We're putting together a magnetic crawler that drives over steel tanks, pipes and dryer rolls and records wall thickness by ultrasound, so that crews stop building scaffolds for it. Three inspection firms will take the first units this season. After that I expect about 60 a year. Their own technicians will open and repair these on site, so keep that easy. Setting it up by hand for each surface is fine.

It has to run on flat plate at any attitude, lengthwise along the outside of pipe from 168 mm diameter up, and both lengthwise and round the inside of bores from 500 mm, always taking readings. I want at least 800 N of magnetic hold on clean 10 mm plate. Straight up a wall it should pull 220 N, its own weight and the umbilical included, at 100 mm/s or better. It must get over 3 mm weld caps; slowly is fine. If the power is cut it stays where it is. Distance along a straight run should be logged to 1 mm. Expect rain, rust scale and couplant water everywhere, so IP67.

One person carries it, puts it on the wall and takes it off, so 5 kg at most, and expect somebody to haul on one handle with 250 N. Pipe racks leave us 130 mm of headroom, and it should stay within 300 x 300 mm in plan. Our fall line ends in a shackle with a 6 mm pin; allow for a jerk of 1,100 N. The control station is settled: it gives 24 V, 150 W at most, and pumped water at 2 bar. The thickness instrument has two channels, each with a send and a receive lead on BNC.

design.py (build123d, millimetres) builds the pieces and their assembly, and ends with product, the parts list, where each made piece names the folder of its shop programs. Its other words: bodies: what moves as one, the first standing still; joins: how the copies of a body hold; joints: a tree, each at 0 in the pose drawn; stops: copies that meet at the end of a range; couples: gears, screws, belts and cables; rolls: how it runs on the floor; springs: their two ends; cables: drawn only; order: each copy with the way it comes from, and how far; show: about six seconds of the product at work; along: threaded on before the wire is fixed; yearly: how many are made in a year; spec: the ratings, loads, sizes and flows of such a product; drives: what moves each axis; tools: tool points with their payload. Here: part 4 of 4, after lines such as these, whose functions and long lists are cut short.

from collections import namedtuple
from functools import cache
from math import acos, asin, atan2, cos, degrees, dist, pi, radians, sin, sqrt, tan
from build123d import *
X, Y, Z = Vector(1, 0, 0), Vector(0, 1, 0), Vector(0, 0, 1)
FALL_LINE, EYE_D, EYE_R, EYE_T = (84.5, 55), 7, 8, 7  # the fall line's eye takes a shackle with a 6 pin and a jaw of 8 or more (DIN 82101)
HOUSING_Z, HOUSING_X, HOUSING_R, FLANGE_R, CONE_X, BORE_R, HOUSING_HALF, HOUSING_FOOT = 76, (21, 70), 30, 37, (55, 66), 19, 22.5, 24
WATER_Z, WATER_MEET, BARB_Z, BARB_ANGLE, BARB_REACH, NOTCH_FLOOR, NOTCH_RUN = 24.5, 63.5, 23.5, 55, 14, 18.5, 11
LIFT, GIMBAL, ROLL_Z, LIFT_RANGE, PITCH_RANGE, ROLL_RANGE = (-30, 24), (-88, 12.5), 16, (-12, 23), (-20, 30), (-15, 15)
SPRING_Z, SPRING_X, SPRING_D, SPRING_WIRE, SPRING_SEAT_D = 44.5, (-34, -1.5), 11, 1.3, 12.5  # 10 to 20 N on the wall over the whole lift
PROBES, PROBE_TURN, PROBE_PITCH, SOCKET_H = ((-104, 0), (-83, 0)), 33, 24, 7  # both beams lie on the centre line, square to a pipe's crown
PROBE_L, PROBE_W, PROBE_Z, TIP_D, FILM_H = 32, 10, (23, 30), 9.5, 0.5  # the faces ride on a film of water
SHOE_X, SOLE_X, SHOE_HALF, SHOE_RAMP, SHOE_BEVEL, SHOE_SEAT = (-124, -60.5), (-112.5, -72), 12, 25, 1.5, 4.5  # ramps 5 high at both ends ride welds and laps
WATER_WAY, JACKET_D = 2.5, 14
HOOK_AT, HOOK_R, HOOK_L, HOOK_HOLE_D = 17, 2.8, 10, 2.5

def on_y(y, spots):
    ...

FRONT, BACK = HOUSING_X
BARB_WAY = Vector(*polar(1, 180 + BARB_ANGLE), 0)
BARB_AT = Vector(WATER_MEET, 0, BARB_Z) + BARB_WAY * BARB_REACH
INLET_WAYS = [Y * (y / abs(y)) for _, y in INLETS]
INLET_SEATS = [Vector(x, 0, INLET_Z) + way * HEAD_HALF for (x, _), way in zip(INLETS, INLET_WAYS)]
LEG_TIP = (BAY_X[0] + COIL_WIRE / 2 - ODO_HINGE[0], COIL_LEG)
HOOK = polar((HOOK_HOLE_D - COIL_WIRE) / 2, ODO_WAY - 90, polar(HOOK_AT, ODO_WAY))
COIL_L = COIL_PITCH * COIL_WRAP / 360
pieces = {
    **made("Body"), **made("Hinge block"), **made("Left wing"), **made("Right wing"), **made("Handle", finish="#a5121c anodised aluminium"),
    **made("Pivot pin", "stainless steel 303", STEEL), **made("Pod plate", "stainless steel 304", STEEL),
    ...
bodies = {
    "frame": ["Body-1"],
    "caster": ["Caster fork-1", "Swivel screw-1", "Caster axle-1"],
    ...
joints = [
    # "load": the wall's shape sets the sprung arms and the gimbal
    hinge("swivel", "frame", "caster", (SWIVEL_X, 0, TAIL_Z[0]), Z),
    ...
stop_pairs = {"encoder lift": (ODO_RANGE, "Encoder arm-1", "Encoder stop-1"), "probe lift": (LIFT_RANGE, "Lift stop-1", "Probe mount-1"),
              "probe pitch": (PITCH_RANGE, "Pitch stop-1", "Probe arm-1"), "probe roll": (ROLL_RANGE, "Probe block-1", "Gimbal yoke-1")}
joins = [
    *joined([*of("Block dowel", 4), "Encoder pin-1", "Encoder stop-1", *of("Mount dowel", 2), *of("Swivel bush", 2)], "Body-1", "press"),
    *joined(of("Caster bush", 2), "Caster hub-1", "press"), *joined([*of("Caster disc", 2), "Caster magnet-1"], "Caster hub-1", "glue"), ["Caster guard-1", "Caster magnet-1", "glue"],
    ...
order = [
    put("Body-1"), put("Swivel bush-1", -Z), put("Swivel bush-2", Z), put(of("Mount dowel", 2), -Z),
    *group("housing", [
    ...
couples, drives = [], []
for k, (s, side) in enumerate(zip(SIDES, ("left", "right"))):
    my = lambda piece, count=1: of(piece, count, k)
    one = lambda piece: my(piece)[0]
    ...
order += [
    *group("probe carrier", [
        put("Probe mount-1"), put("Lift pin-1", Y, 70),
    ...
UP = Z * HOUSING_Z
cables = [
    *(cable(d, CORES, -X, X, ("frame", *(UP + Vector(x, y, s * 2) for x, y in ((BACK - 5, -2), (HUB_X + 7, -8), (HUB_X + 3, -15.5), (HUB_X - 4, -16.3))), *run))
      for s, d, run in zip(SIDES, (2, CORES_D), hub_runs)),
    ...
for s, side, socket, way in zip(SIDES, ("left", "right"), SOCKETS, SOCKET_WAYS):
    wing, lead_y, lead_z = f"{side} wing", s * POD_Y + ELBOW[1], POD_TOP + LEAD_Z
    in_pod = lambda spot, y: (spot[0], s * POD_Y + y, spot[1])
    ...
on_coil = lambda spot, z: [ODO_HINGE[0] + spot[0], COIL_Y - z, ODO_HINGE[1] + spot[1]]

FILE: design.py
product = {
    "name": "Magnetic ultrasonic crawler", "yearly": 60,
    "pieces": pieces, "bodies": bodies, "joins": joins, "joints": joints, "couples": couples, "drives": drives, "cables": cables, "order": order,
    "stops": [{"joint": joint, "at": end, "between": pair} for joint, (ends, *pair) in stop_pairs.items() for end in ends],
    "springs": [
        {"copy": "Probe spring-1", "from": ["probe arm", [SPRING_X[0], 0, SPRING_Z]], "to": ["frame", [SPRING_X[1], 0, SPRING_Z]]},
        {"copy": "Encoder spring-1", "from": ["encoder arm", on_coil(HOOK, -HOOK_R - HOOK_L)], "to": ["frame", on_coil(LEG_TIP, COIL_L)]}],
    "rolls": {"along": [1, 0, 0], "wheels": [["left wheel", "Pole disc-1"], ["right wheel", "Pole disc-3"], ["caster wheel", "Caster disc-1"], ["encoder wheel", "Encoder tyre-1"]]},
    "tools": [{"on": "Water shoe-1", "at": [sum(SOLE_X) / 2, 0, 0], "payload_kg": 0}],
    "show": [
        {"move": {"roll": 255}, "seconds": 1.5, "steady": True},
        {"move": {"probe lift": 11, "probe pitch": -11, "probe roll": 10, "encoder lift": 8}, "seconds": 0.7},
        {"move": {"left fold": 40, "right fold": 40}, "seconds": 1},
        {"move": {"left fold": 0, "right fold": 0, "probe lift": 0, "probe pitch": 0, "probe roll": 0, "encoder lift": 0}, "seconds": 1},
        {"move": {"swivel": 180}, "seconds": 0.5},
        {"move": {"roll": 0}, "seconds": 1.5, "steady": True}],
    "spec": {"grams": 4540, "volts": 24, "watts": 150, "ip": 67,
             "size": [259, None, 110],
             "loads": [{"on": "Handle-1", "newtons": 250, "way": list(Z)}, {"on": "Probe block-1", "newtons": 100, "way": list(Z)},  # a hand's pull and push
                       {"on": "Tether post-1", "newtons": 410, "way": list(X)},  # one drive at its peak against a snagged umbilical
                       {"on": "Body-1", "newtons": 1100, "way": list(X), "at": list(*on_y(0, [FALL_LINE]))},  # the fall line's jerk, five times the full pull
                       {"on": "Water shoe-1", "newtons": 800, "way": list(Z), "at": [GIMBAL[0], 0, 0]},  # tipped off by the handles, as the magnets let go
                       {"joint": drives[0]["joint"], "newton_metres": drives[0]["peak"]}],
             "flows": [{"of": "water", "bar": 2, "bore": 2, "in": [BACK + 22, 0, HOUSING_Z + WATER_Z], "out": list(BARB_AT + UP + BARB_WAY * 9)},
                       *({"of": "water", "bar": 0.05, "bore": 1.5, "in": list(seat + way * 7), "out": [x, (TIP_D + JACKET_D) / 4, 1]}
                         for seat, way, (x, _) in zip(INLET_SEATS, INLET_WAYS, PROBES))]},
}
